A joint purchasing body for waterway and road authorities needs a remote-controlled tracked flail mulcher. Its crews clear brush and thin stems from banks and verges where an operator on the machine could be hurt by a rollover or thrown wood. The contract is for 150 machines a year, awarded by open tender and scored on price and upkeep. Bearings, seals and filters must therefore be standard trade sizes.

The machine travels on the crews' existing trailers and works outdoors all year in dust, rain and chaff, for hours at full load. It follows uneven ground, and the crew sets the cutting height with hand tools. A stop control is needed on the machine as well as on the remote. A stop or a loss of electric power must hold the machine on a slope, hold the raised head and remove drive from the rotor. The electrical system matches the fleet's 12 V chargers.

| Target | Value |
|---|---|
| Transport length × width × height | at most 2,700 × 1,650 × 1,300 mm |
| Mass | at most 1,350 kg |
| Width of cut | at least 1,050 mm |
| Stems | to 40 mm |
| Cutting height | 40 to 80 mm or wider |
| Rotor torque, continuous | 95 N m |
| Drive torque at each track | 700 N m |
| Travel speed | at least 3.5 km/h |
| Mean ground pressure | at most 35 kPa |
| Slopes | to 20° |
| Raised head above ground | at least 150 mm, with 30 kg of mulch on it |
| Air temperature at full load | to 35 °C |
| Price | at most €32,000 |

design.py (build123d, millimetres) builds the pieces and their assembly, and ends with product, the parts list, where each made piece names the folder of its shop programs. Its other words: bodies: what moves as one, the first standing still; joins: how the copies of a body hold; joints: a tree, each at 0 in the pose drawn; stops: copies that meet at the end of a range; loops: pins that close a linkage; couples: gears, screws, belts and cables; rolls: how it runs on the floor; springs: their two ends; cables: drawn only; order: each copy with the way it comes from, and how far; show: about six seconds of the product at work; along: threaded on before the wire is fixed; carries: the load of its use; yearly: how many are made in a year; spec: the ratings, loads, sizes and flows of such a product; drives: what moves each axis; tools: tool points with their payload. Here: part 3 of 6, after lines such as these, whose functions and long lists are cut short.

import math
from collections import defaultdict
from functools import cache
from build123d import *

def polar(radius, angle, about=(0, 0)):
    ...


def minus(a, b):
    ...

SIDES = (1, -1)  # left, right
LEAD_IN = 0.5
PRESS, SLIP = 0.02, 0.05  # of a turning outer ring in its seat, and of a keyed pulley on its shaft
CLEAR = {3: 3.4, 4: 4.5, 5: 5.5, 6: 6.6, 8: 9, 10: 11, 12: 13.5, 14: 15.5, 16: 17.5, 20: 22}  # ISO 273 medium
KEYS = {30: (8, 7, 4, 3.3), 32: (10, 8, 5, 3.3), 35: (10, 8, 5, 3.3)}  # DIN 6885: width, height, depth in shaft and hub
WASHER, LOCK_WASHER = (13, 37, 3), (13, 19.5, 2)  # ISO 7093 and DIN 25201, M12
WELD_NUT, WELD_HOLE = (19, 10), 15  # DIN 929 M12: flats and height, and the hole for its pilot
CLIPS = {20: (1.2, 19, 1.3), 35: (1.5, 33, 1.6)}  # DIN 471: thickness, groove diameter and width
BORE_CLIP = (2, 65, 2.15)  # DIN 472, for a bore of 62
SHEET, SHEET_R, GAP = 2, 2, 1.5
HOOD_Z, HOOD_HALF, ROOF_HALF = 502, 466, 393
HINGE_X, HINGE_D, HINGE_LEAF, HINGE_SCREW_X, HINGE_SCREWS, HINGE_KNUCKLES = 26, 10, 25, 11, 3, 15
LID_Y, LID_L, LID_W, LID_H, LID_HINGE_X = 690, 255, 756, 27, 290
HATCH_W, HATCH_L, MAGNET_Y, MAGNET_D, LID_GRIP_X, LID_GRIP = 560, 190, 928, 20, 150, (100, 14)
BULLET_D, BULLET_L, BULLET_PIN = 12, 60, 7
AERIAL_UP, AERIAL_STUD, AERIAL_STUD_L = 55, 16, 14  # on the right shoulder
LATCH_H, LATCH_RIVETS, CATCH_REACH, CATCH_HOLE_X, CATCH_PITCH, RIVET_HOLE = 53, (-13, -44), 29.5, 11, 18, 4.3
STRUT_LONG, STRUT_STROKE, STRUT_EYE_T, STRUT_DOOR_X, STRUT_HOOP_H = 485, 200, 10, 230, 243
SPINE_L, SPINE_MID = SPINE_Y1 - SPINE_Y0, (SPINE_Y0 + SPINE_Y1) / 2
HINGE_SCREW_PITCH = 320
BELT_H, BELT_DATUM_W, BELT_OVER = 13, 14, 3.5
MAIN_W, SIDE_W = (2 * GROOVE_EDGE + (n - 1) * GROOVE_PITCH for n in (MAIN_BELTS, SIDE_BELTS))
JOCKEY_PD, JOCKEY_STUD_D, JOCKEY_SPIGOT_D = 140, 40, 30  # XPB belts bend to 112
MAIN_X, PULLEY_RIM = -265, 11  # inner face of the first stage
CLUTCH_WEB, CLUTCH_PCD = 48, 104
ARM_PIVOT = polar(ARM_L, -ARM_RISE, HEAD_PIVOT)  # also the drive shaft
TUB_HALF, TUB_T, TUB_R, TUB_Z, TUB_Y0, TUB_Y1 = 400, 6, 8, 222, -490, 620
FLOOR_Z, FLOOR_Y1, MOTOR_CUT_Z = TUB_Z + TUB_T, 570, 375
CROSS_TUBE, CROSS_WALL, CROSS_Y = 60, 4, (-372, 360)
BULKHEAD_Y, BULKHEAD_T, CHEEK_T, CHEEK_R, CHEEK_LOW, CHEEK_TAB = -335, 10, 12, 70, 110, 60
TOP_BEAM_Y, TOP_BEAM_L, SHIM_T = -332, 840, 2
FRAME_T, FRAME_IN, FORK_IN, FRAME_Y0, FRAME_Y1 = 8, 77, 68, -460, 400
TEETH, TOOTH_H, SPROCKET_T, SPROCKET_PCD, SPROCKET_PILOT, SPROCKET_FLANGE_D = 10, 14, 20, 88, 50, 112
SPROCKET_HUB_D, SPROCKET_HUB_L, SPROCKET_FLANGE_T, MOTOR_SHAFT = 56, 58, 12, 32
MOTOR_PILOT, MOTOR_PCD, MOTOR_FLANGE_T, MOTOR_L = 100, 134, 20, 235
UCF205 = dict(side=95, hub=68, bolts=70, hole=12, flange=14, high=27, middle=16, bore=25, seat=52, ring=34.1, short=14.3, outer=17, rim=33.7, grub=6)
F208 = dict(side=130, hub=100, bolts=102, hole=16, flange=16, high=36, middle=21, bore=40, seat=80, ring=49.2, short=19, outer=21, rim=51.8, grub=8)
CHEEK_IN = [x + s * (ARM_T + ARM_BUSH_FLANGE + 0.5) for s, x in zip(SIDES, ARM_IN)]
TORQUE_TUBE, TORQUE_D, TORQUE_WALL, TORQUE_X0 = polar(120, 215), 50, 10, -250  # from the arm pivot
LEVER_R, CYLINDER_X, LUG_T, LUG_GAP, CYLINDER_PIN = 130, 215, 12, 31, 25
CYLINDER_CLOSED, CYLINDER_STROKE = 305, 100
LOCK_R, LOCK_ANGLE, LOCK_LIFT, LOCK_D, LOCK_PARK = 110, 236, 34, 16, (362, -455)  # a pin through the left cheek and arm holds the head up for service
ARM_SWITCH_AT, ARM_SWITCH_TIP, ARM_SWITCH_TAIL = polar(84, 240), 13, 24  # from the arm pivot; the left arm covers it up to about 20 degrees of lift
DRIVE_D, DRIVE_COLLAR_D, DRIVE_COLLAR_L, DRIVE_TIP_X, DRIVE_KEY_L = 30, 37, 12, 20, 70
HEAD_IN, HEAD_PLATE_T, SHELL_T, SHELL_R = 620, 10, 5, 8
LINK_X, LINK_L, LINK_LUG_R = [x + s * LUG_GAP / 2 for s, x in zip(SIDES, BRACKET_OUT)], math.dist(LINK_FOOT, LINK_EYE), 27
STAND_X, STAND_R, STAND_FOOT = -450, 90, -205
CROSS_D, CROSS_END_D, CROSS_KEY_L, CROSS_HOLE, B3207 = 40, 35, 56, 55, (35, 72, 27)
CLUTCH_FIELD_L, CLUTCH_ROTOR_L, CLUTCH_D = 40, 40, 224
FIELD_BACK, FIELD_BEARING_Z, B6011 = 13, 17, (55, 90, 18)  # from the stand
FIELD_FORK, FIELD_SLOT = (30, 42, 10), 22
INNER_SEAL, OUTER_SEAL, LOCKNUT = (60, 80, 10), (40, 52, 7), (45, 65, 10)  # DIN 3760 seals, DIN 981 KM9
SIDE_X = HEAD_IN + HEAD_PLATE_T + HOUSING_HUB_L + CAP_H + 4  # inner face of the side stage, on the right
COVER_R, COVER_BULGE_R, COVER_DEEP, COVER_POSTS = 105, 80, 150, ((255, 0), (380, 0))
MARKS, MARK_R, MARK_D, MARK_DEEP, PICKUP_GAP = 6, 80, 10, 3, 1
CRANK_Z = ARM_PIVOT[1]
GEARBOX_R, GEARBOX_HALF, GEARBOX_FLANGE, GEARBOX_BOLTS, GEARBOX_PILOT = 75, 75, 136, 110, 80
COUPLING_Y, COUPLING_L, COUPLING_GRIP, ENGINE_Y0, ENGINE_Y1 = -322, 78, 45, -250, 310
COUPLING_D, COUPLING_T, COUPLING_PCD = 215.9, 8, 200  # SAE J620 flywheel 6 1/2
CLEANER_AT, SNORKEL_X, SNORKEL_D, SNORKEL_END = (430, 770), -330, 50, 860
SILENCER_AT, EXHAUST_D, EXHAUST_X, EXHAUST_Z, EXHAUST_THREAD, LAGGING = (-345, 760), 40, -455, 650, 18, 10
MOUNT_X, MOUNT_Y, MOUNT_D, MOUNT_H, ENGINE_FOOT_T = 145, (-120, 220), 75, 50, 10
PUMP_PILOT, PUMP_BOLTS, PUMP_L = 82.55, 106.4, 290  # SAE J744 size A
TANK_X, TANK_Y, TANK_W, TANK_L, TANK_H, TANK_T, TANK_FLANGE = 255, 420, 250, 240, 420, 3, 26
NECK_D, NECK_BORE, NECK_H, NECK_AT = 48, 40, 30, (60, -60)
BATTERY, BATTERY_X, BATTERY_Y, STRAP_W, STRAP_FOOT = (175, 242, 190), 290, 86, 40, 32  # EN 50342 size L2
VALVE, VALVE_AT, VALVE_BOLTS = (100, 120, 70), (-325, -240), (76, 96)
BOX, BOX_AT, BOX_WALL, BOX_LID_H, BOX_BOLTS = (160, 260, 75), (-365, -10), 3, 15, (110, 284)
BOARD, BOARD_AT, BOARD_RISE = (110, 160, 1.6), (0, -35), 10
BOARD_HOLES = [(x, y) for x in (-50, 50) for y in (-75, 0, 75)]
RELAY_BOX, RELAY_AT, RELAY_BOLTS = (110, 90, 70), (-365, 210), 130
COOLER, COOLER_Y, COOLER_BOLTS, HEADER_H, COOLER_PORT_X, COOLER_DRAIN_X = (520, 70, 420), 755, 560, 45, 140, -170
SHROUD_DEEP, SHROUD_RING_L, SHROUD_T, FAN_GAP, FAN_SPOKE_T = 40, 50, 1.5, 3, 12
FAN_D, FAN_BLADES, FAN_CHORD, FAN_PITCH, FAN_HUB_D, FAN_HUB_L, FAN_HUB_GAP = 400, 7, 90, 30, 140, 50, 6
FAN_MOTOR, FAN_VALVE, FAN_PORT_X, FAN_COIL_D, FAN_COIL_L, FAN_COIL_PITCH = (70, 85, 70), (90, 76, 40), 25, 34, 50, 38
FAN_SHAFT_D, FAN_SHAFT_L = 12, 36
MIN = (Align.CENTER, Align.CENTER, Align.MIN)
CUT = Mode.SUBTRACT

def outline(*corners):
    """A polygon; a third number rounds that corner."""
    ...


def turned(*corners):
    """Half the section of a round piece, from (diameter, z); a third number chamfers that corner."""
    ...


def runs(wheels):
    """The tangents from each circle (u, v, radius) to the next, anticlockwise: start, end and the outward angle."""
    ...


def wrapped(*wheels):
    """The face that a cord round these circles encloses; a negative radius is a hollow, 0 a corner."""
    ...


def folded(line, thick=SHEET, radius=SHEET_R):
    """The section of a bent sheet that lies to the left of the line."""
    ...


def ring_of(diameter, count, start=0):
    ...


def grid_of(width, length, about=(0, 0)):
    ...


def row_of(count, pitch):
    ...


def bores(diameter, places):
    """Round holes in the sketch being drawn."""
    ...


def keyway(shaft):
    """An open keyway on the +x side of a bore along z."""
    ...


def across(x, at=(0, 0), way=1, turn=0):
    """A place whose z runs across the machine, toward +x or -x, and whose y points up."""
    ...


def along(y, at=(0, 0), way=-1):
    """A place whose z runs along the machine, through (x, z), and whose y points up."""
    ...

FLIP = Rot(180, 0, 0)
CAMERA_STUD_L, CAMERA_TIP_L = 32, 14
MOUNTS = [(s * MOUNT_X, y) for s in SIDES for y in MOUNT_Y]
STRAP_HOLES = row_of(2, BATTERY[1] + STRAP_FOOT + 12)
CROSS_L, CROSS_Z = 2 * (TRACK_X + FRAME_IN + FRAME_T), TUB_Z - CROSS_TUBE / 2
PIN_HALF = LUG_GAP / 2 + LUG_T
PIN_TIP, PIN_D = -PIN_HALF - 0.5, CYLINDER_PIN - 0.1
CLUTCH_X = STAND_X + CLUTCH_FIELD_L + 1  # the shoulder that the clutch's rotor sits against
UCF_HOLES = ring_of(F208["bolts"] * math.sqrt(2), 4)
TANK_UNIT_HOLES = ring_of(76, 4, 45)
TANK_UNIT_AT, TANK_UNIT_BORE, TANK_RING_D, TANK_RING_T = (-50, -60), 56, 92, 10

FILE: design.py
@cache
def make_tank_top():
    """Holes for the filler neck and the tank unit. It is turned over on the right, so that both fillers lie toward the doors."""
    with BuildPart() as top:
        with BuildSketch():
            RectangleRounded(TANK_W + 6, TANK_L + 6, 5)
            bores(NECK_BORE, [NECK_AT])
            bores(TANK_UNIT_BORE, [TANK_UNIT_AT])
        extrude(amount=TANK_T)
    return top.part


@cache
def make_tank_flange():
    """Welded inside and out onto the top, which closes its threads."""
    with BuildPart() as flange:
        with BuildSketch():
            Circle(TANK_RING_D / 2)
            bores(TANK_UNIT_BORE + 2, [(0, 0)])
            bores(5, TANK_UNIT_HOLES)  # M5
        extrude(amount=TANK_RING_T)
    return flange.part


@cache
def make_filler_neck():
    """M48 x 2, for a cap or for the oil's strainer."""
    with BuildPart() as neck:
        revolve(turned((NECK_BORE, 0), (NECK_D + 2, 0), (NECK_D + 2, 11), (NECK_D - 3, 11), (NECK_D - 3, 15), (NECK_D, 15), (NECK_D, NECK_H, 1), (NECK_BORE, NECK_H)))
    return neck.part


@cache
def make_battery_tray():
    x = BATTERY[0] / 2 + SHEET + SHEET_R
    with BuildPart() as tray:
        extrude(Plane.XZ * folded([(-x, 25), (-x, 0), (x, 0), (x, 25)]), BATTERY[1] / 2, both=True)
    return tray.part


@cache
def make_battery_strap():
    y, high = BATTERY[1] / 2 + SHEET + SHEET_R, BATTERY[2] + 2 * SHEET
    with BuildPart() as strap:
        extrude(Plane.YZ * folded([(y + STRAP_FOOT, SHEET), (y, SHEET), (y, high), (-y, high), (-y, SHEET), (-y - STRAP_FOOT, SHEET)]), STRAP_W / 2, both=True)
        with Locations(*[(0, v) for v in STRAP_HOLES]):
            Hole(CLEAR[6] / 2)
    return strap.part


@cache
def make_controller_board():
    with BuildPart() as board:
        with BuildSketch():
            Rectangle(*BOARD[:2])
            bores(3.2, BOARD_HOLES)
        extrude(amount=BOARD[2])
    return board.part


# ---------------------------------------------------------------- standard parts
HEXAGONS = {6: (10, 4, 5.2, 7), 8: (13, 5.3, 6.8, 9.2), 10: (16, 6.4, 8.4, 11.4), 12: (18, 7.5, 10.8, 14.4), 14: (21, 8.8, 12.8, 17), 16: (24, 10, 14.8, 19.6), 20: (30, 12.5, 18, 24)}  # flats; head, nut and lock nut heights
ROUND_HEADS = {"ISO4762": {4: (7, 4, 3), 5: (8.5, 5, 4), 6: (10, 6, 5), 8: (13, 8, 6), 10: (16, 10, 8)}, "ISO7380": {3: (5.7, 1.65, 2), 5: (9.5, 2.75, 3), 6: (10.5, 3.3, 4), 10: (17.5, 5.5, 6)}}  # diameter, height, key

def hexagon(flats, high):
    with BuildPart() as body:
        with BuildSketch():
            RegularPolygon(flats / 2, 6, major_radius=False)
        extrude(amount=high)
        revolve(turned((0, 0), (1.16 * flats, 0), (1.16 * flats, high - 0.05 * flats), (0.98 * flats, high), (0, high)), mode=Mode.INTERSECT)
    return body.part


@cache
def make_screw(name):
    """A screw by its standard's name, such as ISO4017 M12x25."""
    norm, size = name.split()
    d, length = (int(v) for v in size[1:].split("x"))
    with BuildPart() as screw:
        revolve(turned((0, -length), (d, -length, 0.1 * min(d, 6)), (d, 0), (0, 0)))
        if norm == "ISO4017":
            add(hexagon(*HEXAGONS[d][:2]))
        elif norm != "ROD":
            wide, high, key = (d, 0, d / 2) if norm == "ISO4026" else ROUND_HEADS[norm][d]
            if norm == "ISO4762":
                revolve(turned((0, 0), (wide, 0), (wide, high, 0.1 * d), (0, high)))
            if norm == "ISO7380":
                revolve(Plane.XZ * outline((0, 0), (wide / 2, 0), (wide / 2, 0.15 * high), (0.36 * wide, high, 0.8 * high), (0, high)))
            with BuildSketch(Plane.XY.offset(high)):
                RegularPolygon(key / 2, 6, major_radius=False)
            extrude(amount=-0.4 * d, mode=CUT)
    return screw.part


@cache
def make_nut(name):
    norm, size = name.split()
    d = int(size[1:])
    flats, _, high, locked = HEXAGONS[d]
    with BuildPart() as nut:
        add(hexagon(flats, high))
        if norm == "ISO7040":
            with Locations((0, 0, high)):
                Cone(0.47 * flats, 0.4 * flats, locked - high, align=MIN)
        Hole(d / 2)
    return nut.part


@cache
def make_weld_nut():
    with BuildPart() as nut:
        add(hexagon(*WELD_NUT))
        with Locations(FLIP):
            Cylinder(WELD_HOLE / 2 - 0.1, 1.4, align=MIN)
        Hole(6)  # M12
    return nut.part


@cache
def make_ring(bore, outside, wide):
    """A plain ring: a bush, a washer, or a bearing whose rings turn together."""
    with BuildPart() as ring:
        revolve(turned((bore, 0), (outside, 0), (outside, wide), (bore, wide)))
    return ring.part


@cache
def make_inner_ring(bore, outside, wide, rib=0):
    """A rib of this height guides two rows of rollers."""
    race = bore + 0.32 * (outside - bore)
    with BuildPart() as ring:
        add(make_ring(bore, race, wide))
        if rib:
            with Locations((0, 0, (wide - rib) / 2)):
                add(make_ring(bore, race + 2 * rib, rib))
    return ring.part


@cache
def make_outer_ring(bore, outside, wide, rib=0):
    """With balls or rollers, cage and seals."""
    lip, rim = bore + 0.32 * (outside - bore) + 0.1, outside - 0.25 * (outside - bore)
    with BuildPart() as ring:
        revolve(turned((lip, 0.5), (rim, 0.5), (rim, 0), (outside, 0), (outside, wide), (rim, wide), (rim, wide - 0.5), (lip, wide - 0.5)))
        if rib:
            with Locations((0, 0, wide / 2)):
                Cylinder(lip / 2 + rib, rib + 0.1, mode=CUT)
    return ring.part


@cache
def make_shaft_seal(shaft, outside, wide):
    web = shaft + 0.55 * wide
    with BuildPart() as seal:
        revolve(turned((web, 0), (outside, 0), (outside, wide), (outside - 3, wide), (outside - 3, 0.3 * wide), (web + 1, 0.3 * wide), (web + 1, 0.9 * wide), (web - 1, 0.9 * wide), (shaft, 0.7 * wide), (web, 0.3 * wide)))
    return seal.part


@cache
def make_locknut():
    with BuildPart() as nut:
        add(make_ring(*LOCKNUT))
        with PolarLocations(LOCKNUT[1] / 2, 4):
            Box(5, 6, 3 * LOCKNUT[2], mode=CUT)
    return nut.part


@cache
def make_circlip(shaft):
    thick, groove, _ = CLIPS[shaft]
    with BuildPart() as clip:
        with BuildSketch():
            with Locations((0, 0.6)):
                Circle(groove / 2 + 0.1 * shaft)
            with Locations((0, -groove / 2 - 1.5)):
                Rectangle(0.5 * shaft, 6)
            Circle(groove / 2 + 0.17 * shaft, mode=Mode.INTERSECT)
            Circle(groove / 2, mode=CUT)
            Rectangle(0.17 * shaft, shaft, align=(Align.CENTER, Align.MAX), mode=CUT)
        extrude(amount=thick)
    return clip.part


@cache
def make_bore_clip():
    thick, groove, _ = BORE_CLIP
    with BuildPart() as clip:
        with BuildSketch():
            Circle(groove / 2)
            bores(groove - 9, [(0, -1)])
            Rectangle(8, groove, align=(Align.CENTER, Align.MAX), mode=CUT)
        extrude(amount=thick)
    return clip.part


@cache
def make_lock_pin():
    """Origin: under its shoulder."""
    with BuildPart() as pin:
        revolve(turned((0, -50), (LOCK_D, -50, 2), (LOCK_D, 0), (22, 0), (22, 3), (12, 3), (12, 24, 0.6), (0, 24)))
        with BuildSketch(Plane.XY.offset(3)):
            SlotOverall(50, 23, rotation=90)
        extrude(amount=20)
    return pin.part


@cache
def make_key(shaft, length):
    with BuildPart() as key:
        with BuildSketch():
            SlotOverall(length, KEYS[shaft][0])
        extrude(amount=KEYS[shaft][1])
    return key.part


RIVET_GRIP = SHEET + 1.5


@cache
def make_rivet():
    with BuildPart() as rivet:
        revolve(turned((0, -RIVET_GRIP - 2.4), (7, -RIVET_GRIP - 2.4, 1.8), (7, -RIVET_GRIP), (4, -RIVET_GRIP), (4, 0), (7, 0), (7, 2.4, 1.8), (0, 2.4)))
    return rivet.part


@cache
def make_grease_nipple():
    with BuildPart() as nipple:
        add(hexagon(7, 4))
        revolve(turned((0, -5.5), (6, -5.5), (6, 0), (4, 0), (4, 6), (6.5, 7), (6.5, 10, 1.5), (0, 10)))
    return nipple.part


@cache
def make_grommet(hole, wall, lead):
    with BuildPart() as grommet:
        revolve(turned((lead, -wall - 2), (hole + 4, -wall - 2), (hole + 4, -wall), (hole, -wall), (hole, 0), (hole + 4, 0), (hole + 4, 2, 1), (lead, 2)))
    return grommet.part


@cache
def make_tube_cap():
    bore = TORQUE_D - 2 * TORQUE_WALL + 0.8
    with BuildPart() as cap_:
        revolve(turned((0, 0), (bore - 4, 0), (bore - 4, -14), (bore, -14, 1), (bore, 0), (TORQUE_D, 0), (TORQUE_D, 1.5, 0.5), (0, 1.5)))
    return cap_.part


UCF = {205: UCF205, 208: F208}


@cache
def make_flange_housing(number):
    """The cast body of a square flange unit."""
    size = UCF[number]
    with BuildPart() as housing:
        with BuildSketch():
            RectangleRounded(size["side"], size["side"], (size["side"] - size["bolts"]) / 2)
            bores(size["hole"], grid_of(size["bolts"], size["bolts"]))
        extrude(amount=size["flange"])
        with Locations((0, 0, size["flange"])):
            Cone(size["hub"] / 2 - 0.5, 0.46 * size["hub"], size["high"] - size["flange"], align=MIN)
        Hole(size["rim"] / 2 + 5)
        with Locations((0, 0, size["middle"])):
            Cylinder(size["seat"] / 2, size["outer"], mode=CUT)
            Cylinder(size["seat"] / 2, size["outer"] - 2)  # the insert's outer ring, with its seals
            Hole(size["rim"] / 2 + 0.05)
    return housing.part


def grub_seats(size):
    """Where the two grub screws meet the shaft; z points outward."""
    z = size["middle"] - size["short"] + size["ring"] - size["grub"] / 2 - 1.5
    return [Rot(0, 0, turn) * Pos(size["bore"] / 2, 0, z) * Rot(0, 90, 0) for turn in (30, 150)]


@cache
def make_flange_ring(number):
    """The insert's long inner ring, which two grub screws lock on the shaft."""
    size = UCF[number]
    with BuildPart() as ring:
        with Locations((0, 0, size["middle"] - size["short"])):
            add(make_ring(size["bore"], size["rim"], size["ring"]))
        with Locations(*grub_seats(size)):
            Cylinder(size["grub"] / 2, size["bore"], mode=CUT)
    return ring.part


@cache
def make_belt(centres, d1, d2, jockey):
    """An XPB belt round a pulley at the origin, another along x, and its jockey."""
    wheels = [(0, 0, d1 / 2), (centres, 0, d2 / 2)]
    wheels.insert(1 + (jockey[1] > 0), (*jockey, JOCKEY_PD / 2))
    line = wrapped(*wheels).wires()[0]
    start, _, out = runs(wheels)[0]
    lean = math.tan(math.radians(19))
    top, foot = BELT_DATUM_W / 2 + BELT_OVER * lean - 0.12, BELT_DATUM_W / 2 - (BELT_H - BELT_OVER) * lean
    section = Plane((*start, 0), x_dir=(*polar(1, out), 0), z_dir=(*polar(1, out + 90), 0))
    with BuildPart() as belt:
        sweep(section * outline((BELT_OVER, -top), (BELT_OVER, top), (0, BELT_DATUM_W / 2), (BELT_OVER - BELT_H, foot), (BELT_OVER - BELT_H, -foot), (0, -BELT_DATUM_W / 2)), line)
    return belt.part


# ---------------------------------------------------------------- bought units
def block(x, y, z, edge=0):
    """A box between (low, high) on each axis, with rounded upright edges."""
    with BuildPart() as box:
        with Locations(tuple(sum(span) / 2 for span in (x, y, z))):
            Box(*[abs(high - low) for low, high in (x, y, z)])
        if edge:
            fillet(box.edges().filter_by(Axis.Z), edge)
    return box.part


def rod(diameter, start, end):
    return Solid.make_cylinder(diameter / 2, math.dist(start, end), Plane(start, z_dir=Vector(end) - Vector(start)))


def pipe(diameter, *points, radius=None):
    with BuildPart() as tube:
        with BuildLine() as way:
            FilletPolyline(*points, radius=radius or diameter)
        with BuildSketch(Plane(points[0], z_dir=Vector(points[1]) - Vector(points[0]))):
            Circle(diameter / 2)
        sweep(path=way.line)
    return tube.part


ENGINE_FOOT_Z = FLOOR_Z + MOUNT_H - CRANK_Z
FLYWHEEL_Y, COUPLING_HOLES = COUPLING_Y + COUPLING_L, ring_of(COUPLING_PCD, 6)
MANIFOLD, GOVERNOR_AT, GOVERNOR_D = ((-150, -95), (-120, 200), (275, 330)), (140, 195), 50
PUMP_SHAFT_D, PUMP_SHAFT_L, PUMP_KEY = 19.05, 32, 4.76  # SAE J744 keyed shaft 19-1


@cache
def make_engine():
    """Origin: on the crankshaft's axis. The flywheel faces forward, the pump pad aft."""
    with BuildPart() as engine:
        add(block((-110, 110), (-175, 275), (-95, 260), 18))  # crankcase and cylinders
        add(block((-90, 90), (-150, 250), (-180, -95), 25))  # sump
        add(block((-100, 100), (-150, 235), (260, 355), 12))  # cylinder head
        add(block((-68, 68), (-135, 220), (355, 420), 30))  # rocker cover
        add(rod(40, (0, 150, 420), (0, 150, 440)))  # oil filler
        add(rod(320, (0, ENGINE_Y0, 0), (0, -175, 0)))  # flywheel housing
        add(block((-100, 100), (275, ENGINE_Y1), (-80, 215), 10))  # gear case
        for x, y in MOUNTS:
            add(block((math.copysign(85, x), x + math.copysign(30, x)), (y - 30, y + 30), (ENGINE_FOOT_Z, ENGINE_FOOT_Z + ENGINE_FOOT_T), 8))
        add(rod(90, (150, -180, 105), (150, 15, 105)))  # starter
        add(rod(48, (150, -180, 165), (150, -60, 165)))
        add(block((100, 175), (90, 240), (130, 240), 10))  # injection pump with its stop solenoid
        add(rod(80, (100, 130, 30), (190, 130, 30)))  # oil filter
        add(block((95, 155), (-120, 200), (285, 340), 15))  # inlet manifold
        add(block(*MANIFOLD))  # exhaust manifold
        add(rod(130, (-165, 115, 160), (-165, 245, 160)))  # alternator
        add(rod(60, (0, 230, 300), (0, 275, 300)))  # thermostat
        for y in (-70, 40, 150):  # injectors
            add(rod(16, (84, y, 350), (84, y, 400)))
        with Locations(*[(x, y, ENGINE_FOOT_Z) for x, y in MOUNTS]):
            Cylinder(CLEAR[12] / 2, 3 * ENGINE_FOOT_T, mode=CUT)
        add(rod(286, (0, ENGINE_Y0, 0), (0, -190, 0)), mode=CUT)
        add(rod(60.1, (0, ENGINE_Y0, 0), (0, ENGINE_Y1, 0)), mode=CUT)
        add(rod(PUMP_PILOT, (0, ENGINE_Y1 - 8, 0), (0, ENGINE_Y1, 0)), mode=CUT)
        with Locations(*[along(ENGINE_Y1, (x, 0), 1) for x in row_of(2, PUMP_BOLTS)]):
            Hole(5, 22)  # M10
    return engine.part


@cache
def make_crankshaft():
    """With the flywheel at the front, and the pump's drive at the rear."""
    with BuildPart() as crank:
        add(rod(60, (0, -200, 0), (0, ENGINE_Y1 - 10, 0)))
        add(rod(280, (0, ENGINE_Y0 + 2, 0), (0, -190.1, 0)))
        add(rod(COUPLING_D, (0, ENGINE_Y0, 0), (0, FLYWHEEL_Y, 0)), mode=CUT)
        with Locations(*[along(FLYWHEEL_Y, at) for at in COUPLING_HOLES]):
            Hole(4, 16)  # M8
        add(rod(PUMP_SHAFT_D, (0, ENGINE_Y1 - 10 - PUMP_SHAFT_L, 0), (0, ENGINE_Y1, 0)), mode=CUT)
        add(block((-PUMP_KEY / 2, PUMP_KEY / 2), (ENGINE_Y1 - 10 - PUMP_SHAFT_L, ENGINE_Y1), (0, PUMP_SHAFT_D / 2 + 2.3)), mode=CUT)
    return crank.part


@cache
def make_governor():
    """A proportional solenoid on the injection pump's rack, with its regulator."""
    x, z = GOVERNOR_AT
    with BuildPart() as governor:
        add(rod(GOVERNOR_D, (x, 20, z), (x, 90, z)))
        add(block((x - 25, x + 25), (82, 90), (z - 35, z + 35)))
    return governor.part


@cache
def make_air_cleaner():
    """Stands on the gear case. Its snorkel passes the baffle, to the cool side of the cooler."""
    y, z = minus(CLEANER_AT, (0, CRANK_Z))
    with BuildPart() as cleaner:
        add(rod(140, (-140, y, z), (160, y, z)))
        add(rod(150, (160, y, z), (185, y, z)))
        add(rod(45, (125, 200, 312), (125, y, 312)))
        add(pipe(SNORKEL_D, (-135, y, z), (SNORKEL_X, y, z), (SNORKEL_X, SNORKEL_END, z)))
        add(rod(SNORKEL_D - 6, (SNORKEL_X, y + 2 * SNORKEL_D, z), (SNORKEL_X, SNORKEL_END, z)), mode=CUT)
        add(block((-30, 30), (280, y + 20), (215, 221)))  # bracket
        add(block((-30, 30), (y - 20, y + 20), (215, z)))
    return cleaner.part


def exhaust(over, end):
    """Down pipe, drum and tail pipe, this much thicker all round."""
    (y, z), low, (x, port) = minus(SILENCER_AT, (0, CRANK_Z)), EXHAUST_Z - CRANK_Z, (-128, 303)
    with BuildPart() as body:
        add(rod(150 + 2 * over, (-170 - over, y, z), (110 + over, y, z)))
        add(rod(EXHAUST_D + 2 * over, (x, MANIFOLD[1][0], port), (x, y, port)))
        add(pipe(EXHAUST_D + 2 * over, (-165, y, z), (-260, y, z), (-260, y, low), (end, y, low), radius=EXHAUST_D))
    return body.part


@cache
def make_silencer():
    """In the nose, at the other end from the tanks; two stays hold it to the cylinder head."""
    (y, z), low = minus(SILENCER_AT, (0, CRANK_Z)), EXHAUST_Z - CRANK_Z
    with BuildPart() as silencer:
        add(exhaust(0, EXHAUST_X))
        for x in (-40, 70):
            add(rod(16, (x, -150, z), (x, y, z)))
        add(rod(EXHAUST_D - 6, (EXHAUST_X, y, low), (EXHAUST_X + 140, y, low)), mode=CUT)
    return silencer.part


@cache
def make_exhaust_lagging():
    """A laced glass-fibre jacket over manifold, pipes and drum."""
    with BuildPart() as jacket:
        add(exhaust(LAGGING, EXHAUST_X + 30))
        add(block(*[(low - LAGGING, high + LAGGING) for low, high in MANIFOLD]))
        add(block((-101, 0), (-160, 250), (255, 360)), mode=CUT)  # the cylinder head
        add(block(*MANIFOLD), mode=CUT)
        add(make_silencer(), mode=CUT)
        add(exhaust(0, EXHAUST_X), mode=CUT)
    return jacket.part


@cache
def make_spark_arrester():
    """Screwed onto the tail pipe from outside the hood. Origin: the pipe's end."""
    with BuildPart() as arrester:
        revolve(turned((EXHAUST_D, -EXHAUST_THREAD), (48, -EXHAUST_THREAD), (48, 22), (80, 22), (80, 90), (44, 90), (44, 100), (41, 100), (41, 88), (76, 88), (76, 24), (34, 24), (34, 0), (EXHAUST_D, 0)))
    return arrester.part


@cache
def make_engine_mount():
    with BuildPart() as mount:
        revolve(turned((0, 0), (MOUNT_D, 0), (MOUNT_D, 4), (MOUNT_D - 8, MOUNT_H / 2), (MOUNT_D, MOUNT_H - 4), (MOUNT_D, MOUNT_H), (0, MOUNT_H)))
        with Locations(Pos(0, 0, MOUNT_H), FLIP):
            Hole(6, 18)  # M12
    return mount.part


@cache
def make_coupling():
    """A keyed clamp hub, a rubber ring that lets the engine move on its mounts, and a flange for the flywheel; the keyway is on +y."""
    flange = COUPLING_L - COUPLING_T
    with BuildPart() as coupling:
        revolve(turned((DRIVE_D, 0, 1), (70, 0), (70, 24), (170, 24, 3), (170, flange), (COUPLING_D, flange), (COUPLING_D, COUPLING_L, LEAD_IN), (90, COUPLING_L), (90, 50), (DRIVE_D, 50)))
        add(block((-4, 4), (0, DRIVE_D / 2 + 3.3), (0, COUPLING_L)), mode=CUT)
        with Locations(*COUPLING_HOLES):
            Hole(CLEAR[8] / 2)
    return coupling.part


GEARBOX_BACK, BEVEL_R = BULKHEAD_Y - SHIM_T - ARM_PIVOT[0], 48


@cache
def make_gearbox_case():
    """Origin: where the two shafts' axes cross."""
    with BuildPart() as case:
        add(rod(2 * GEARBOX_R, (-GEARBOX_HALF, 0, 0), (GEARBOX_HALF, 0, 0)))
        fillet(case.edges().filter_by(GeomType.CIRCLE), 10)
        add(rod(110, (0, 0, 0), (0, GEARBOX_BACK, 0)))
        add(block((-GEARBOX_FLANGE / 2, GEARBOX_FLANGE / 2), (GEARBOX_BACK - 20, GEARBOX_BACK), (-GEARBOX_FLANGE / 2, GEARBOX_FLANGE / 2)))
        add(rod(GEARBOX_PILOT, (0, 0, 0), (0, GEARBOX_BACK + 5, 0)))
        add(rod(45.1, (-GEARBOX_HALF, 0, 0), (GEARBOX_HALF - 15, 0, 0)), mode=CUT)
        add(rod(DRIVE_D + 0.1, (0, 0, 0), (0, GEARBOX_BACK + 5, 0)), mode=CUT)
        add(rod(2 * BEVEL_R + 8, (-BEVEL_R - 6.1, 0, 0), (BEVEL_R + 4, 0, 0)), mode=CUT)
        add(rod(2 * BEVEL_R + 4, (0, 0, 0), (0, BEVEL_R + 6.1, 0)), mode=CUT)
        add(rod(55.1, (-BEVEL_R - 22.1, 0, 0), (-BEVEL_R - 11.9, 0, 0)), mode=CUT)
        with Locations(*[along(GEARBOX_BACK, p, 1) for p in grid_of(GEARBOX_BOLTS, GEARBOX_BOLTS)]):
            Hole(5, 20)  # M10
    return case.part


def bevel_wheel():
    """A mitre gear's pitch cone, with its apex at the origin."""
    with BuildPart() as wheel:
        revolve(turned((0, 30), (59.5, 30), (2 * BEVEL_R - 0.5, BEVEL_R), (2 * BEVEL_R - 0.5, BEVEL_R + 6), (0, BEVEL_R + 6)))
    return wheel.part


@cache
def make_gearbox_input():
    tip = COUPLING_Y + COUPLING_GRIP - ARM_PIVOT[0]
    with BuildPart() as shaft:
        add(rod(DRIVE_D, (0, BEVEL_R, 0), (0, tip, 0)))
        add(along(0, way=1) * bevel_wheel())
        add(block((-4, 4), (tip - 42, tip - 2), (0, DRIVE_D / 2 + 3)))
    return shaft.part


@cache
def make_gearbox_output():
    """A hollow shaft with a DIN 6885 keyway; z runs out of the case. Its wheel lies on that side, for an engine that turns anticlockwise at the flywheel."""
    with BuildPart() as shaft:
        add(bevel_wheel())
        revolve(turned((0, 16 - GEARBOX_HALF), (45, 16 - GEARBOX_HALF), (45, BEVEL_R + 12), (55, BEVEL_R + 12), (55, BEVEL_R + 22), (45, BEVEL_R + 22), (45, GEARBOX_HALF + 3, 1), (0, GEARBOX_HALF + 3)))
        Hole(DRIVE_D / 2)
        keyway(DRIVE_D)
    return shaft.part


PUMP_SECTIONS = (75, 185)


@cache
def make_pump_case():
    """Two closed-loop piston pumps with proportional coils, and a gear pump behind them. Origin: the SAE A face."""
    with BuildPart() as pump:
        with BuildSketch(Plane.XZ):
            add(wrapped((PUMP_BOLTS / 2, 0, 14), (0, 0, 48), (-PUMP_BOLTS / 2, 0, 14), (0, 0, 48)))
            bores(CLEAR[10], [(x, 0) for x in row_of(2, PUMP_BOLTS)])
        extrude(amount=-12)
        add(rod(PUMP_PILOT - 0.05, (0, -6, 0), (0, 0, 0)))
        add(rod(76, (0, 12, 0), (0, PUMP_L, 0)))
        for y in PUMP_SECTIONS:
            add(block((-44, 44), (y - 25, y + 60), (-60, 60), 12))
            add(block((-25, 25), (y - 5, y + 40), (60, 100)))
            add(rod(36, (-75, y + 18, 82), (75, y + 18, 82)))
        add(rod(PUMP_SHAFT_D + 0.1, (0, -6, 0), (0, 200, 0)), mode=CUT)
        add(rod(26.1, (0, 19.9, 0), (0, 26.1, 0)), mode=CUT)
    return pump.part


@cache
def make_pump_shaft():
    with BuildPart() as shaft:
        add(rod(PUMP_SHAFT_D, (0, -8 - PUMP_SHAFT_L, 0), (0, 199.9, 0)))
        add(rod(26, (0, 20, 0), (0, 26, 0)))  # its bearing's collar
        add(block((-PUMP_KEY / 2, PUMP_KEY / 2), (-6 - PUMP_SHAFT_L, -12), (0, PUMP_SHAFT_D / 2 + 2.1)))
    return shaft.part


MOTOR_NOSE = FRAME_IN + FRAME_T - SPROCKET_T / 2 - SPROCKET_HUB_L


@cache
def make_motor_case():
    """Flange, brake, gerotor and port block. Origin: the mounting face; z runs out to the sprocket."""
    with BuildPart() as motor:
        revolve(turned((0, -MOTOR_L), (104, -MOTOR_L, 6), (104, -135), (114, -135, 3), (114, -45, 3), (100, -45), (100, -MOTOR_FLANGE_T), (156, -MOTOR_FLANGE_T, 2), (156, 0), (MOTOR_PILOT, 0), (MOTOR_PILOT, FRAME_T, 1), (0, FRAME_T)))
        add(block((-30, 30), (0, 62), (15 - MOTOR_L, 85 - MOTOR_L)))
        add(rod(40.1, (0, 0, -100), (0, 0, FRAME_T)), mode=CUT)
        with PolarLocations(MOTOR_PCD / 2, 4, 45):
            Hole(CLEAR[10] / 2)
    return motor.part


@cache
def make_motor_shaft():
    with BuildPart() as shaft:
        revolve(turned((0, -99.9), (40, -99.9), (40, MOTOR_NOSE), (MOTOR_SHAFT, MOTOR_NOSE), (MOTOR_SHAFT, MOTOR_NOSE + 56, 1), (0, MOTOR_NOSE + 56)))
        with Locations(Plane((MOTOR_SHAFT / 2 - KEYS[MOTOR_SHAFT][2], 0, MOTOR_NOSE + 28), x_dir=(0, 0, 1), z_dir=(1, 0, 0))):
            add(make_key(MOTOR_SHAFT, 45))
    return shaft.part


CYLINDER_PORTS = (55, 191)


def cylinder_eye(x, way, neck=40):
    with BuildPart() as eye:
        with BuildSketch():
            with Locations((x, 0)):
                Circle(25)
                with Locations((way * 15, 0)):
                    Rectangle(30, neck)
                Circle(CYLINDER_PIN / 2 + 0.05, mode=CUT)
        extrude(amount=15, both=True)
    return eye.part


@cache
def make_cylinder_barrel():
    """Origin: the rear pin, which lies along z; the rod points to +x and the ports to +y."""
    with BuildPart() as barrel:
        add(rod(60, (29, 0, 0), (264, 0, 0)))
        chamfer(barrel.edges().filter_by(GeomType.CIRCLE), 2)
        for x in CYLINDER_PORTS:
            add(rod(25, (x, 0, 0), (x, 40, 0)))
        add(cylinder_eye(0, 1))
        add(rod(50, (51, 0, 0), (192, 0, 0)), mode=CUT)
        add(rod(30.1, (190, 0, 0), (264, 0, 0)), mode=CUT)
    return barrel.part


@cache
def make_cylinder_rod():
    with BuildPart() as piston:
        add(rod(49.9, (51.2, 0, 0), (91.8, 0, 0)))
        add(rod(30, (60, 0, 0), (CYLINDER_CLOSED - 27, 0, 0)))
        add(cylinder_eye(CYLINDER_CLOSED, -1))
    return piston.part


@cache
def make_level_link():
    """A turnbuckle between two eyes, locked by two nuts. Origin: the rear pin, which lies along z."""
    with BuildPart() as link:
        add(cylinder_eye(0, 1, 28))
        add(rod(24, (27, 0, 0), (LINK_L - 27, 0, 0)))
        add(cylinder_eye(LINK_L, -1, 28))
        add(rod(34, (75, 0, 0), (LINK_L - 75, 0, 0)))
        with Locations(across(75, way=-1), across(LINK_L - 75), across(LINK_L / 2 - 6)):
            add(hexagon(36, 12))
    return link.part


@cache
def make_clutch_field():
    """The coil rides on a 6011 on the rotor's hub. A loose fork on its back straddles two flats of a bolt's head, and the bearing's drag lays it against one. Origin: the stand's face."""
    with BuildPart() as field:
        revolve(turned((60, FIELD_BACK), (190, FIELD_BACK), (190, 18), (CLUTCH_D - 6, 18, 2), (CLUTCH_D - 6, CLUTCH_FIELD_L), (60, CLUTCH_FIELD_L)))
        with Locations((0, 0, FIELD_BEARING_Z + B6011[2] / 2)):
            Cylinder(B6011[1] / 2 + SLIP, B6011[2] + 2 * SLIP, mode=CUT)
        with BuildSketch(Plane.XY.offset(FIELD_BACK)):
            with Locations((UCF_HOLES[0][0], (HEXAGONS[14][0] - FIELD_SLOT) / 2)):
                Rectangle(*FIELD_FORK[:2])
                Rectangle(FIELD_FORK[0], FIELD_SLOT, mode=CUT)
        extrude(amount=-FIELD_FORK[2])
    return field.part


CLUTCH_L = MAIN_X - CLUTCH_WEB - CLUTCH_X


@cache
def make_clutch_rotor():
    """Keyed on the cross shaft; its hub carries the field's bearing, and passes through the armature to the 3207's inner ring."""
    (hub, race, wide), bore = B6011, CROSS_D + 1
    back, seat = (STAND_X + z - CLUTCH_X for z in (FIELD_BACK, FIELD_BEARING_Z))
    with BuildPart() as rotor:
        revolve(turned((CROSS_END_D, 0, LEAD_IN), (CLUTCH_D, 0, 2), (CLUTCH_D, CLUTCH_ROTOR_L, 2), (56, CLUTCH_ROTOR_L), (56, CLUTCH_L, 5), (CROSS_END_D, CLUTCH_L, LEAD_IN)))
        revolve(turned((bore, back, LEAD_IN), (hub, back), (hub, seat), (race, seat), (race, seat + wide), (hub, seat + wide), (hub, 0), (bore, 0)))
        keyway(CROSS_END_D)
    return rotor.part


@cache
def make_clutch_armature():
    """Screwed to the pulley and clear of shaft and hub."""
    back = MAIN_X - MAIN_W - CLUTCH_X - 4
    with BuildPart() as armature:
        revolve(turned((64, CLUTCH_ROTOR_L), (CLUTCH_D, CLUTCH_ROTOR_L, 2), (CLUTCH_D, back, 2), (130, back), (130, CLUTCH_L), (64, CLUTCH_L)))
        with Locations((0, 0, CLUTCH_L)):
            with PolarLocations(CLUTCH_PCD / 2, 6):
                Hole(4, 18)  # M8
    return armature.part


PICKUP_L = SIDE_X - HEAD_IN - PICKUP_GAP


@cache
def make_pickup():
    with BuildPart() as pickup:
        add(hexagon(17, 12))
        add(rod(12, (0, 0, -PICKUP_L), (0, 0, 0)))
    return pickup.part


@cache
def make_arm_switch():
    """Sees the left arm's side until the head is lifted. Origin: the cheek's outer face."""
    with BuildPart() as switch:
        add(hexagon(17, 8))
        add(rod(12, (0, 0, -ARM_SWITCH_TIP), (0, 0, ARM_SWITCH_TAIL)))
    return switch.part


@cache
def make_cover_post():
    with BuildPart() as post:
        add(hexagon(17, COVER_DEEP))
        add(rod(10, (0, 0, -HEAD_PLATE_T), (0, 0, 0)))
        with Locations((0, 0, COVER_DEEP)):
            Hole(5, 22)  # M10
    return post.part


FAN_FACE = -COOLER[1] / 2 - SHROUD_DEEP - SHROUD_RING_L  # the mouth of the shroud's ring, from the cooler's middle
FAN_MOTOR_END = -FAN_SPOKE_T - FAN_MOTOR[1]  # from that mouth
FAN_VALVE_AT = (FAN_MOTOR_END + FAN_VALVE[1] / 2, -(FAN_MOTOR[2] + FAN_VALVE[2]) / 2)


@cache
def make_cooler():
    """Radiator and oil cooler in one frame. A box shroud covers the whole core, and its ring carries the fan's guard and motor. Origin: between its feet."""
    half, deep, high = COOLER[0] / 2, COOLER[1] / 2, COOLER[2]
    core, bore = deep - 8, FAN_D + 2 * FAN_GAP
    rim, mouth, foot = bore / 2 + SHROUD_T, (0, FAN_FACE, high / 2), (0, -deep, high / 2)
    with BuildPart() as cooler:
        add(block((-half, half), (-core, core), (0, high)))
        add(block((-half + 8, half - 8), (deep - 3, deep - 2), (0, high)))  # chaff screen
        for z in (0, high - HEADER_H):  # header tanks
            add(block((-half, half), (-deep, deep), (z, z + HEADER_H), 6))
        add(block((-half - 35, half + 35), (-deep, deep), (0, 5), 6))
        add(rod(45, (0, 0, high), (0, 0, high + 25)))  # filler
        add(block((-half, half), (-deep - SHROUD_DEEP, -core), (HEADER_H - SHROUD_T, high - HEADER_H + SHROUD_T)))  # shroud
        add(rod(2 * rim, mouth, foot))
        add(block((SHROUD_T - half, half - SHROUD_T), (SHROUD_T - deep - SHROUD_DEEP, -core), (HEADER_H, high - HEADER_H)), mode=CUT)
        add(rod(bore, mouth, foot), mode=CUT)
        with BuildSketch(along(FAN_FACE, (0, high / 2))):  # spokes and the motor's seat
            Rectangle(2 * rim + 3, 16)
            Rectangle(16, 2 * rim + 3)
            Circle(FAN_HUB_D / 2)
            Circle(FAN_SHAFT_D, mode=CUT)
        extrude(amount=FAN_SPOKE_T)
        with BuildSketch(along(FAN_FACE, (0, high / 2))):  # finger guard
            for step in range(0, (bore - FAN_HUB_D) // 2 - 3, 12):
                Circle(rim - step)
                Circle(rim - step - 3, mode=CUT)
        extrude(amount=3)
        with Locations(*grid_of(COOLER_BOLTS, 40)):
            Cylinder(CLEAR[6] / 2, 12, mode=CUT)
    return cooler.part


@cache
def make_fan_motor():
    """A gear motor; the block under it holds its relief, coasting, bypass and reversing valves. Origin: on its axis, at the shroud's mouth."""
    x, z = FAN_MOTOR[0] / 2, FAN_MOTOR[2] / 2
    with BuildPart() as motor:
        add(block((-x, x), (FAN_MOTOR_END, -FAN_SPOKE_T), (-z, z), 6))
        with Locations((0, *FAN_VALVE_AT)):
            Box(*FAN_VALVE)
            for y in row_of(2, FAN_COIL_PITCH):  # coils
                add(rod(FAN_COIL_D, (0, y, 0), (-FAN_VALVE[0] / 2 - FAN_COIL_L, y, 0)))
        add(rod(FAN_SHAFT_D + 0.1, (0, -FAN_SHAFT_L, 0), (0, 0, 0)), mode=CUT)
    return motor.part


@cache
def make_fan():
    """With the motor's shaft, on which it is keyed. Origin: the shroud's mouth; z runs toward the core."""
    with BuildPart() as fan:
        with Locations(*[Rot(0, 0, 360 * k / FAN_BLADES) * Pos(FAN_D / 4, 0, FAN_HUB_GAP + FAN_HUB_L / 2) * Rot(FAN_PITCH, 0, 0) for k in range(FAN_BLADES)]):
            Box(FAN_D / 2, FAN_CHORD, 3)
        add(rod(FAN_HUB_D, (0, 0, FAN_HUB_GAP), (0, 0, FAN_HUB_GAP + FAN_HUB_L)))
        Cylinder(FAN_D / 2, 2 * FAN_HUB_L, align=MIN, mode=Mode.INTERSECT)
        add(rod(FAN_SHAFT_D, (0, 0, 0.1 - FAN_SHAFT_L), (0, 0, FAN_HUB_GAP)))
    return fan.part


@cache
def make_battery():
    x, y, z = BATTERY[0] / 2, BATTERY[1] / 2, BATTERY[2]
    with BuildPart() as battery:
        add(block((-x, x), (-y, y), (0, z), 6))
        for s in SIDES:  # the posts stand in pockets
            add(block((-x, 50 - x), (s * (y - 50), s * y), (z - 22, z)), mode=CUT)
            add(rod(18, (25 - x, s * (y - 25), z - 22), (25 - x, s * (y - 25), z - 2)))
    return battery.part


@cache
def make_valve_block():
    """Lift valve with float and load holding, brake release with a hand pump for towing, and relief valve."""
    x, y, z = VALVE[0] / 2, VALVE[1] / 2, VALVE[2]
    with BuildPart() as valve:
        add(block((-x, x), (-y, y), (0, 14), 4))
        add(block((-x + 24, x - 24), (-y, y), (14, z)))
        for at in (-38, 0, 38):  # coils
            add(rod(34, (0, at, z), (0, at, z + 55)))
        with Locations(*grid_of(*VALVE_BOLTS)):
            Hole(CLEAR[6] / 2)
    return valve.part


BOX_CORNERS = grid_of(BOX[0] - 16, BOX[1] - 16)
BOARD_POSTS = [(BOARD_AT[0] + x, BOARD_AT[1] + y) for x, y in BOARD_HOLES]
BOX_GLANDS, GLAND_H, GLAND_LEADS = row_of(7, 32), 45, (9, 8, 5, 7, 10, 6, 5, 12, 5, 6, 3, 3)
RADIO, RADIO_AT, RADIO_SOCKET = (56, 50, 30), [(-34, 88), (34, 88)], (-15, 18)  # commands, video
END_GLANDS = [(0, GLAND_H), (-28, 42), (40, 62), *[(x + RADIO_SOCKET[0], 62) for x, _ in RADIO_AT]]  # supply, stop loop, relay coils and both aerial leads


@cache
def make_box_base():
    """A sealed case with two mounting flanges; its glands face the engine and the relay box."""
    x, y, z = BOX[0] / 2, BOX[1] / 2, BOX[2]
    with BuildPart() as box:
        add(block((-x, x), (-y, y), (0, z), 8))
        add(block((-x + 10, x - 10), (-y - 22, y + 22), (0, BOX_WALL), 6))
        add(block((BOX_WALL - x, x - BOX_WALL), (BOX_WALL - y, y - BOX_WALL), (BOX_WALL, z), 5), mode=CUT)
        for u, v in BOX_CORNERS:
            add(rod(13, (u, v, 0), (u, v, z)))
        for u, v in BOARD_POSTS:
            add(rod(7, (u, v, 0), (u, v, BOX_WALL + BOARD_RISE)))
        for at, lead in zip([*[across(x, (v, GLAND_H)) for v in BOX_GLANDS], *[along(y, at, 1) for at in END_GLANDS]], GLAND_LEADS):
            with Locations(at):
                Cylinder(lead / 2 + 7, 20, align=MIN)
                Hole(lead / 2, 20)
        with Locations(*[(u, v, z) for u, v in BOX_CORNERS]):
            Hole(2, 14)  # M4
        with Locations(*[(u, v, BOX_WALL + BOARD_RISE) for u, v in BOARD_POSTS]):
            Hole(1.5, 8)  # M3
        with Locations(*grid_of(*BOX_BOLTS)):
            Hole(CLEAR[6] / 2)
    return box.part


@cache
def make_box_lid():
    x, y = BOX[0] / 2, BOX[1] / 2
    with BuildPart() as lid:
        add(block((-x, x), (-y, y), (0, BOX_LID_H), 8))
        add(block((16 - x, x - 16), (16 - y, y - 16), (0, BOX_LID_H - BOX_WALL), 5), mode=CUT)
        with Locations(*BOX_CORNERS):
            Hole(CLEAR[4] / 2)
    return lid.part


@cache
def make_radio():
    """A module with its aerial socket."""
    with BuildPart() as radio:
        add(block((-RADIO[0] / 2, RADIO[0] / 2), (-RADIO[1] / 2, RADIO[1] / 2), (0, RADIO[2]), 3))
        add(rod(8, (*RADIO_SOCKET, RADIO[2]), (*RADIO_SOCKET, RADIO[2] + 10)))
    return radio.part


@cache
def make_aerial():
    """Two aerials in one puck; their leads come out of its stud."""
    with BuildPart() as aerial:
        revolve(turned((0, -AERIAL_STUD_L), (AERIAL_STUD, -AERIAL_STUD_L), (AERIAL_STUD, 0), (50, 0), (50, 15, 5), (0, 15)))
    return aerial.part

@cache
def make_relay_box():
    """Main fuse, fuses and relays, with the isolator's key on top."""
    x, y, z = RELAY_BOX[0] / 2, RELAY_BOX[1] / 2, RELAY_BOX[2]
    with BuildPart() as box:
        add(block((-x, x), (-y, y), (0, z), 6))
        add(block((-x - 20, x + 20), (-15, 15), (0, BOX_WALL), 4))
        add(rod(40, (0, 0, z), (0, 0, z + 14)))
        add(block((-28, 28), (-5, 5), (z + 14, z + 32), 3))
        with Locations(*[(u, 0) for u in row_of(2, RELAY_BOLTS)]):
            Hole(CLEAR[6] / 2)
    return box.part


@cache
def make_filler_cap():
    with BuildPart() as cap_:
        revolve(turned((NECK_D, -14), (62, -14), (62, 8, 3), (0, 8), (0, 0), (NECK_D, 0)))
    return cap_.part


@cache
def make_breather_cap():
    with BuildPart() as cap_:
        add(make_filler_cap())
        revolve(turned((0, 8), (50, 8), (50, 30, 4), (0, 30)))
    return cap_.part


FILTER_H = 60


@cache
def make_return_filter():
    """Flange, head, bowl, and a drop tube that ends under the oil."""
    with BuildPart() as unit:
        revolve(turned((21, -330), (25, -330), (25, -160), (54, -160, 6), (54, 0), (90, 0), (90, 4), (62, 4), (62, FILTER_H, 4), (0, FILTER_H), (0, -160), (21, -160)))
        with Locations(*TANK_UNIT_HOLES):
            Hole(CLEAR[5] / 2)
    return unit.part


STRAINER_OUT = 8


@cache
def make_suction_strainer():
    """Its basket reaches through the neck into the tank. Origin: the neck's end."""
    with BuildPart() as strainer:
        revolve(turned((0, -170), (38, -170, 2), (38, 0), (NECK_D, 0), (NECK_D, -14), (58, -14), (58, STRAINER_OUT, 3), (25, STRAINER_OUT), (25, 0), (35, -4), (35, -168), (0, -168)))
    return strainer.part


@cache
def make_tank_unit():
    """Flange with its gasket, pick-up pipe, return and level sender; the pipes end in swivel elbows."""
    with BuildPart() as unit:
        Cylinder(45, 4, align=MIN)
        for x in (-14, 14):
            add(rod(16, (x, 0, -TANK_H), (x, 0, 32)))
        with Locations(*TANK_UNIT_HOLES):
            Hole(CLEAR[5] / 2)
    return unit.part


def piano_leaf(way, low):
    """One leaf of a continuous hinge, with every other knuckle. Origin: on the pin, which lies along y."""
    each = (SPINE_L - 8) / HINGE_KNUCKLES
    with BuildPart() as leaf:
        add(block((way * (HINGE_D / 2 + 1), way * HINGE_LEAF), (4 - SPINE_L / 2, SPINE_L / 2 - 4), (low, low + SHEET)))
        for y in row_of(HINGE_KNUCKLES, each)[way > 0 :: 2]:
            add(rod(HINGE_D - 0.2, (0, y - each / 2 + 0.2, 0), (0, y + each / 2 - 0.2, 0)))
            add(block((0, way * HINGE_D), (y - each / 2 + 0.2, y + each / 2 - 0.2), (low, low + SHEET)))
    return leaf.part


@cache
def make_fixed_leaf():
    with BuildPart() as leaf:
        add(piano_leaf(-1, -HINGE_D / 2))
        add(rod(5, (0, 5 - SPINE_L / 2, 0), (0, SPINE_L / 2 - 5, 0)))
        with Locations(*[(HINGE_SCREW_X - HINGE_X, y) for y in row_of(HINGE_SCREWS, HINGE_SCREW_PITCH)]):
            Hole(CLEAR[5] / 2)
    return leaf.part


@cache
def make_door_leaf():
    with BuildPart() as leaf:
        add(piano_leaf(1, SHEET - HINGE_D / 2))
        add(rod(5.1, (0, -SPINE_L / 2, 0), (0, SPINE_L / 2, 0)), mode=CUT)
    return leaf.part


@cache
def make_bullet_pin():
    with BuildPart() as half:
        revolve(turned((0, -BULLET_L / 2), (BULLET_D, -BULLET_L / 2, 3), (BULLET_D, 0), (BULLET_PIN, 0), (BULLET_PIN, 22, 1), (0, 22)))
    return half.part


@cache
def make_bullet_socket():
    with BuildPart() as half:
        revolve(turned((BULLET_PIN + 0.1, 0.1), (BULLET_D, 0.1), (BULLET_D, BULLET_L / 2, 3), (0, BULLET_L / 2), (0, 24), (BULLET_PIN + 0.1, 24)))
    return half.part


@cache
def make_lid_magnet():
    with BuildPart() as magnet:
        Cylinder(MAGNET_D / 2, LID_H - SHEET, align=MIN)
        with Locations(FLIP):
            Hole(3, 9)  # M6
    return magnet.part


def strut_eye(x, way):
    with BuildPart() as eye:
        with BuildSketch():
            add(Pos(x, 0) * wrapped((0, 0, 8), (way * 18, 0, 5)))
            bores(8.1, [(x, 0)])
        extrude(amount=STRUT_EYE_T / 2, both=True)
    return eye.part


@cache
def make_strut_tube():
    with BuildPart() as tube:
        add(rod(18, (20, 0, 0), (STRUT_LONG - STRUT_STROKE - 25, 0, 0)))
        add(strut_eye(0, 1))
        add(rod(8.1, (26, 0, 0), (STRUT_LONG, 0, 0)), mode=CUT)
    return tube.part


@cache
def make_strut_rod():
    with BuildPart() as piston:
        add(rod(7.9, (STRUT_STROKE + 30, 0, 0), (STRUT_LONG - 15, 0, 0)))
        add(strut_eye(STRUT_LONG, -1))
    return piston.part


LATCH_OPEN, BAIL_OPEN = 130, 155
LATCH_PIVOT, LATCH_BAIL, LATCH_WIRE = (0, 10), (-8, 7.4), 3.5  # (x, z) in the latch


@cache
def make_latch_base():
    """Origin: under the lever's pivot; the bail reaches to +x."""
    with BuildPart() as base:
        add(block((-51, 6), (-8.8, 8.8), (0, 1.5), 2))
        for s in SIDES:
            extrude(Plane.XZ.offset(s * 7.3) * wrapped((*LATCH_PIVOT, 5), (-4, 1, 0), (4, 1, 0)), s * 1.5)
        add(rod(4, (0, -11, LATCH_PIVOT[1]), (0, 11, LATCH_PIVOT[1])))
        with Locations(*[(x, 0) for x in LATCH_RIVETS]):
            Hole(RIVET_HOLE / 2)
    return base.part


@cache
def make_latch_lever():
    with BuildPart() as lever:
        extrude(Plane.XZ * wrapped((*LATCH_PIVOT, 8), (-57, 16.5, 1.5), (*LATCH_BAIL, 3.4)), 10.5, both=True)
        add(block((-60, 10), (-9, 9), (0, 16.5)), mode=CUT)
        add(block((-2, 10), (-9, 9), (0, 20)), mode=CUT)
        add(rod(4.1, (0, -11, LATCH_PIVOT[1]), (0, 11, LATCH_PIVOT[1])), mode=CUT)
        add(rod(LATCH_WIRE + 0.1, (LATCH_BAIL[0], -11, LATCH_BAIL[1]), (LATCH_BAIL[0], 11, LATCH_BAIL[1])), mode=CUT)
    return lever.part


@cache
def make_latch_bail():
    (x, z), tip = LATCH_BAIL, CATCH_REACH + LATCH_WIRE / 2
    with BuildPart() as bail:
        add(pipe(LATCH_WIRE, (x - 3, -12.4, z), (tip, -12.4, z), (tip, 12.4, z), (x - 3, 12.4, z)))
        add(rod(LATCH_WIRE - 0.1, (x, -12.4, z), (x, 12.4, z)))
    return bail.part


@cache
def make_latch_catch():
    """Origin: the face that the bail pulls on."""
    with BuildPart() as catch:
        add(block((0, 17), (-15, 15), (0, 1.5), 2))
        add(block((-1.5, 0.5), (-7.5, 7.5), (0, 1.5)))
        add(block((-1.5, 0), (-7.5, 7.5), (0, 11)))
        with Locations(*[(CATCH_HOLE_X, y) for y in row_of(2, CATCH_PITCH)]):
            Hole(RIVET_HOLE / 2)
    return catch.part


@cache
def make_stop_body():
    with BuildPart() as body:
        revolve(turned((0, -13), (22, -13), (22, 0), (29.5, 0), (29.5, 11, 1), (0, 11)))
    return body.part


@cache
def make_stop_head():
    with BuildPart() as head:
        revolve(Plane.XZ * outline((0, 11), (9, 11), (9, 20), (15, 20, 1.5), (15, 39, 9), (0, 39)))
    return head.part


@cache
def make_stop_contacts():
    with BuildPart() as contacts:
        add(block((-15, 15), (-15, 15), (-19, -13), 2))
        add(block((-10, 10), (-19, 19), (-47, -19)))
    return contacts.part


SWIVEL_H, CAMERA, CAMERA_OFF = 63, (78, 42, 60), -10


@cache
def make_camera_swivel():
    """A ball head with its clamp knob on the left and a 1/4-20 stud."""
    with BuildPart() as swivel:
        revolve(turned((12, 0), (24, 0, 2), (24, 14), (36, 20), (36, 50, 5), (22, 50), (22, SWIVEL_H), (6.35, SWIVEL_H), (6.35, SWIVEL_H + 6), (0, SWIVEL_H + 6), (0, CAMERA_TIP_L + 3), (12, CAMERA_TIP_L + 3)))
        add(rod(8, (0, 0, 38), (36, 0, 38)))
        add(rod(26, (32, 0, 38), (44, 0, 38)))
    return swivel.part


@cache
def make_camera():
    """Origin: its tripod thread; it looks along -y."""
    x, y, z = CAMERA[0] / 2, CAMERA[1] / 2, CAMERA[2]
    with BuildPart() as camera:
        add(block((CAMERA_OFF - x, CAMERA_OFF + x), (-y, y), (0, z)))
        fillet(camera.edges(), 7)
        add(rod(32, (CAMERA_OFF + 16, 0, 36), (CAMERA_OFF + 16, -y - 8, 36)))
        add(rod(24, (CAMERA_OFF + 16, -y - 5, 36), (CAMERA_OFF + 16, -y - 8, 36)), mode=CUT)
        with Locations(FLIP):
            Hole(6.35 / 2, 8)
    return camera.part


# ---------------------------------------------------------------- places, in the order of assembly
PLACES, BODIES, ORDER = defaultdict(list), defaultdict(list), []
JOINS, JOINTS, STOPS, LOOPS, COUPLES, SPRINGS, DRIVES = ([] for _ in range(7))
UP, DOWN, AHEAD, ASTERN, LEFT, RIGHT = (Vector(*way) for way in ((0, 0, 1), (0, 0, -1), (0, -1, 0), (0, 1, 0), (1, 0, 0), (-1, 0, 0)))
HAND = {1: "left", -1: "right"}
FAR = 1300


def place(kind, body, *places):
    """Adds copies of a piece to a body, and gives their names."""
    names = [f"{kind}-{len(PLACES[kind]) + k + 1}" for k in range(len(places))]
    PLACES[kind] += places
    BODIES[body] += names
    return names


def axis_of(name):
    kind, _, number = name.rpartition("-")
    return PLACES[kind][int(number) - 1].z_axis.direction


def put(names, way=UP, travel=FAR):
    return {"put": names, "from": way, "travel": travel}


def led(names, *path):
    return {"put": names, "path": path}


def slid(names, travel, way=1):
    """A step in which pieces go on along their own axis."""
    return put(names, axis_of(names[0]) * way, travel)


def group(name, *steps):
    """Builds these steps on the bench."""
    ORDER.append({"group": name, "steps": steps})
    return ["@" + name]


def join(how, firsts, seconds):
    JOINS.extend([a, b, how] for a in firsts for b in seconds)


def welded(names, *others, way=UP, travel=FAR):
    for other in others:
        join("weld", names, other)
    return put(names, way, travel)


def screws(size, body, at, holes=((0, 0),), seat=0, way_in=()):
    """The step for screws whose heads bear this far along a place's axis. Every screw without a lock nut goes in with thread locker."""
    names = place(size, body, *[at * Pos(u, v, seat) for u, v in holes])
    return led(names, axis_of(names[0]) * (int(size.rpartition("x")[2]) + 2), *way_in)


def nuts(size, body, at, holes=((0, 0),), seat=0, way_in=()):
    """The step for nuts on the far side of a place."""
    names = place(size, body, *[at * Pos(u, v, seat) * FLIP for u, v in holes])
    return led(names, axis_of(names[0]) * 24, *way_in)


def bearing(size, at, shaft, inner_body, seat, outer_body):
    # A bearing's bore is up to 0.01 under its size, so a shaft at its size takes it with a light press; both are drawn alike
    inner, outer = place(f"{size} inner ring", inner_body, at), place(f"{size} outer ring", outer_body, at)
    join("press", inner, shaft)
    join("press", outer, seat)
    return inner + outer


def grubbed(size, body, at):
    """The steps that lock a flange bearing on its shaft."""
    return [screws(f"Set screw M{size['grub']}x{size['grub']}", body, at * seat, seat=size["grub"]) for seat in grub_seats(size)]


def hinge(body, on, at, axis=LEFT, **more):
    JOINTS.append({"name": body, "type": "hinge", "on": on, "moves": body, "at": at, "axis": axis, **more})


def slide(body, on, at, axis, span, **more):
    JOINTS.append({"name": body, "type": "slide", "on": on, "moves": body, "at": at, "axis": axis, "range": span, **more})


def drive(joint, by, rated, peak, speed, **more):
    DRIVES.append({"joint": joint, "by": by, "rated": rated, "peak": peak, "speed": speed, **more})


def pinned(body, at, *way_in, pin_in=()):
    """The steps for a pin through a fork, with its keeper washer and bolt."""
    pin, tip = place("Cylinder pin", body, at), at * Pos(0, 0, PIN_TIP) * FLIP
    washer = place("Large washer", body, tip)
    return [led(pin, axis_of(pin[0]) * (PIN_HALF - PIN_TIP + 2), *pin_in), led(washer, axis_of(washer[0]) * 8, *pin_in), screws("Hex bolt M12x25", body, tip, seat=WASHER[2], way_in=way_in)]


def either_side(x, gap, thick, at):
    """The places of two plates with a gap between them."""
    return [across(x + gap / 2, at), across(x - gap / 2 - thick, at)]


# ---- The chassis is welded first
cross_tubes = place("Cross tube", "chassis", *[across(0, (y, CROSS_Z)) for y in CROSS_Y])
tub = place("Tub", "chassis", Pos(0, 0, TUB_Z))
bulkhead = place("Bulkhead", "chassis", along(BULKHEAD_Y + BULKHEAD_T, (0, FLOOR_Z)))
cheeks = place("Left cheek", "chassis", across(CHEEK_IN[0], ARM_PIVOT)) + place("Cheek", "chassis", across(CHEEK_IN[1] - CHEEK_T, ARM_PIVOT))
deck = place("Deck", "chassis", Pos(0, 0, HOOD_Z))
guard = place("Motor guard", "chassis", Pos(0, FLOOR_Y1, TUB_Z))
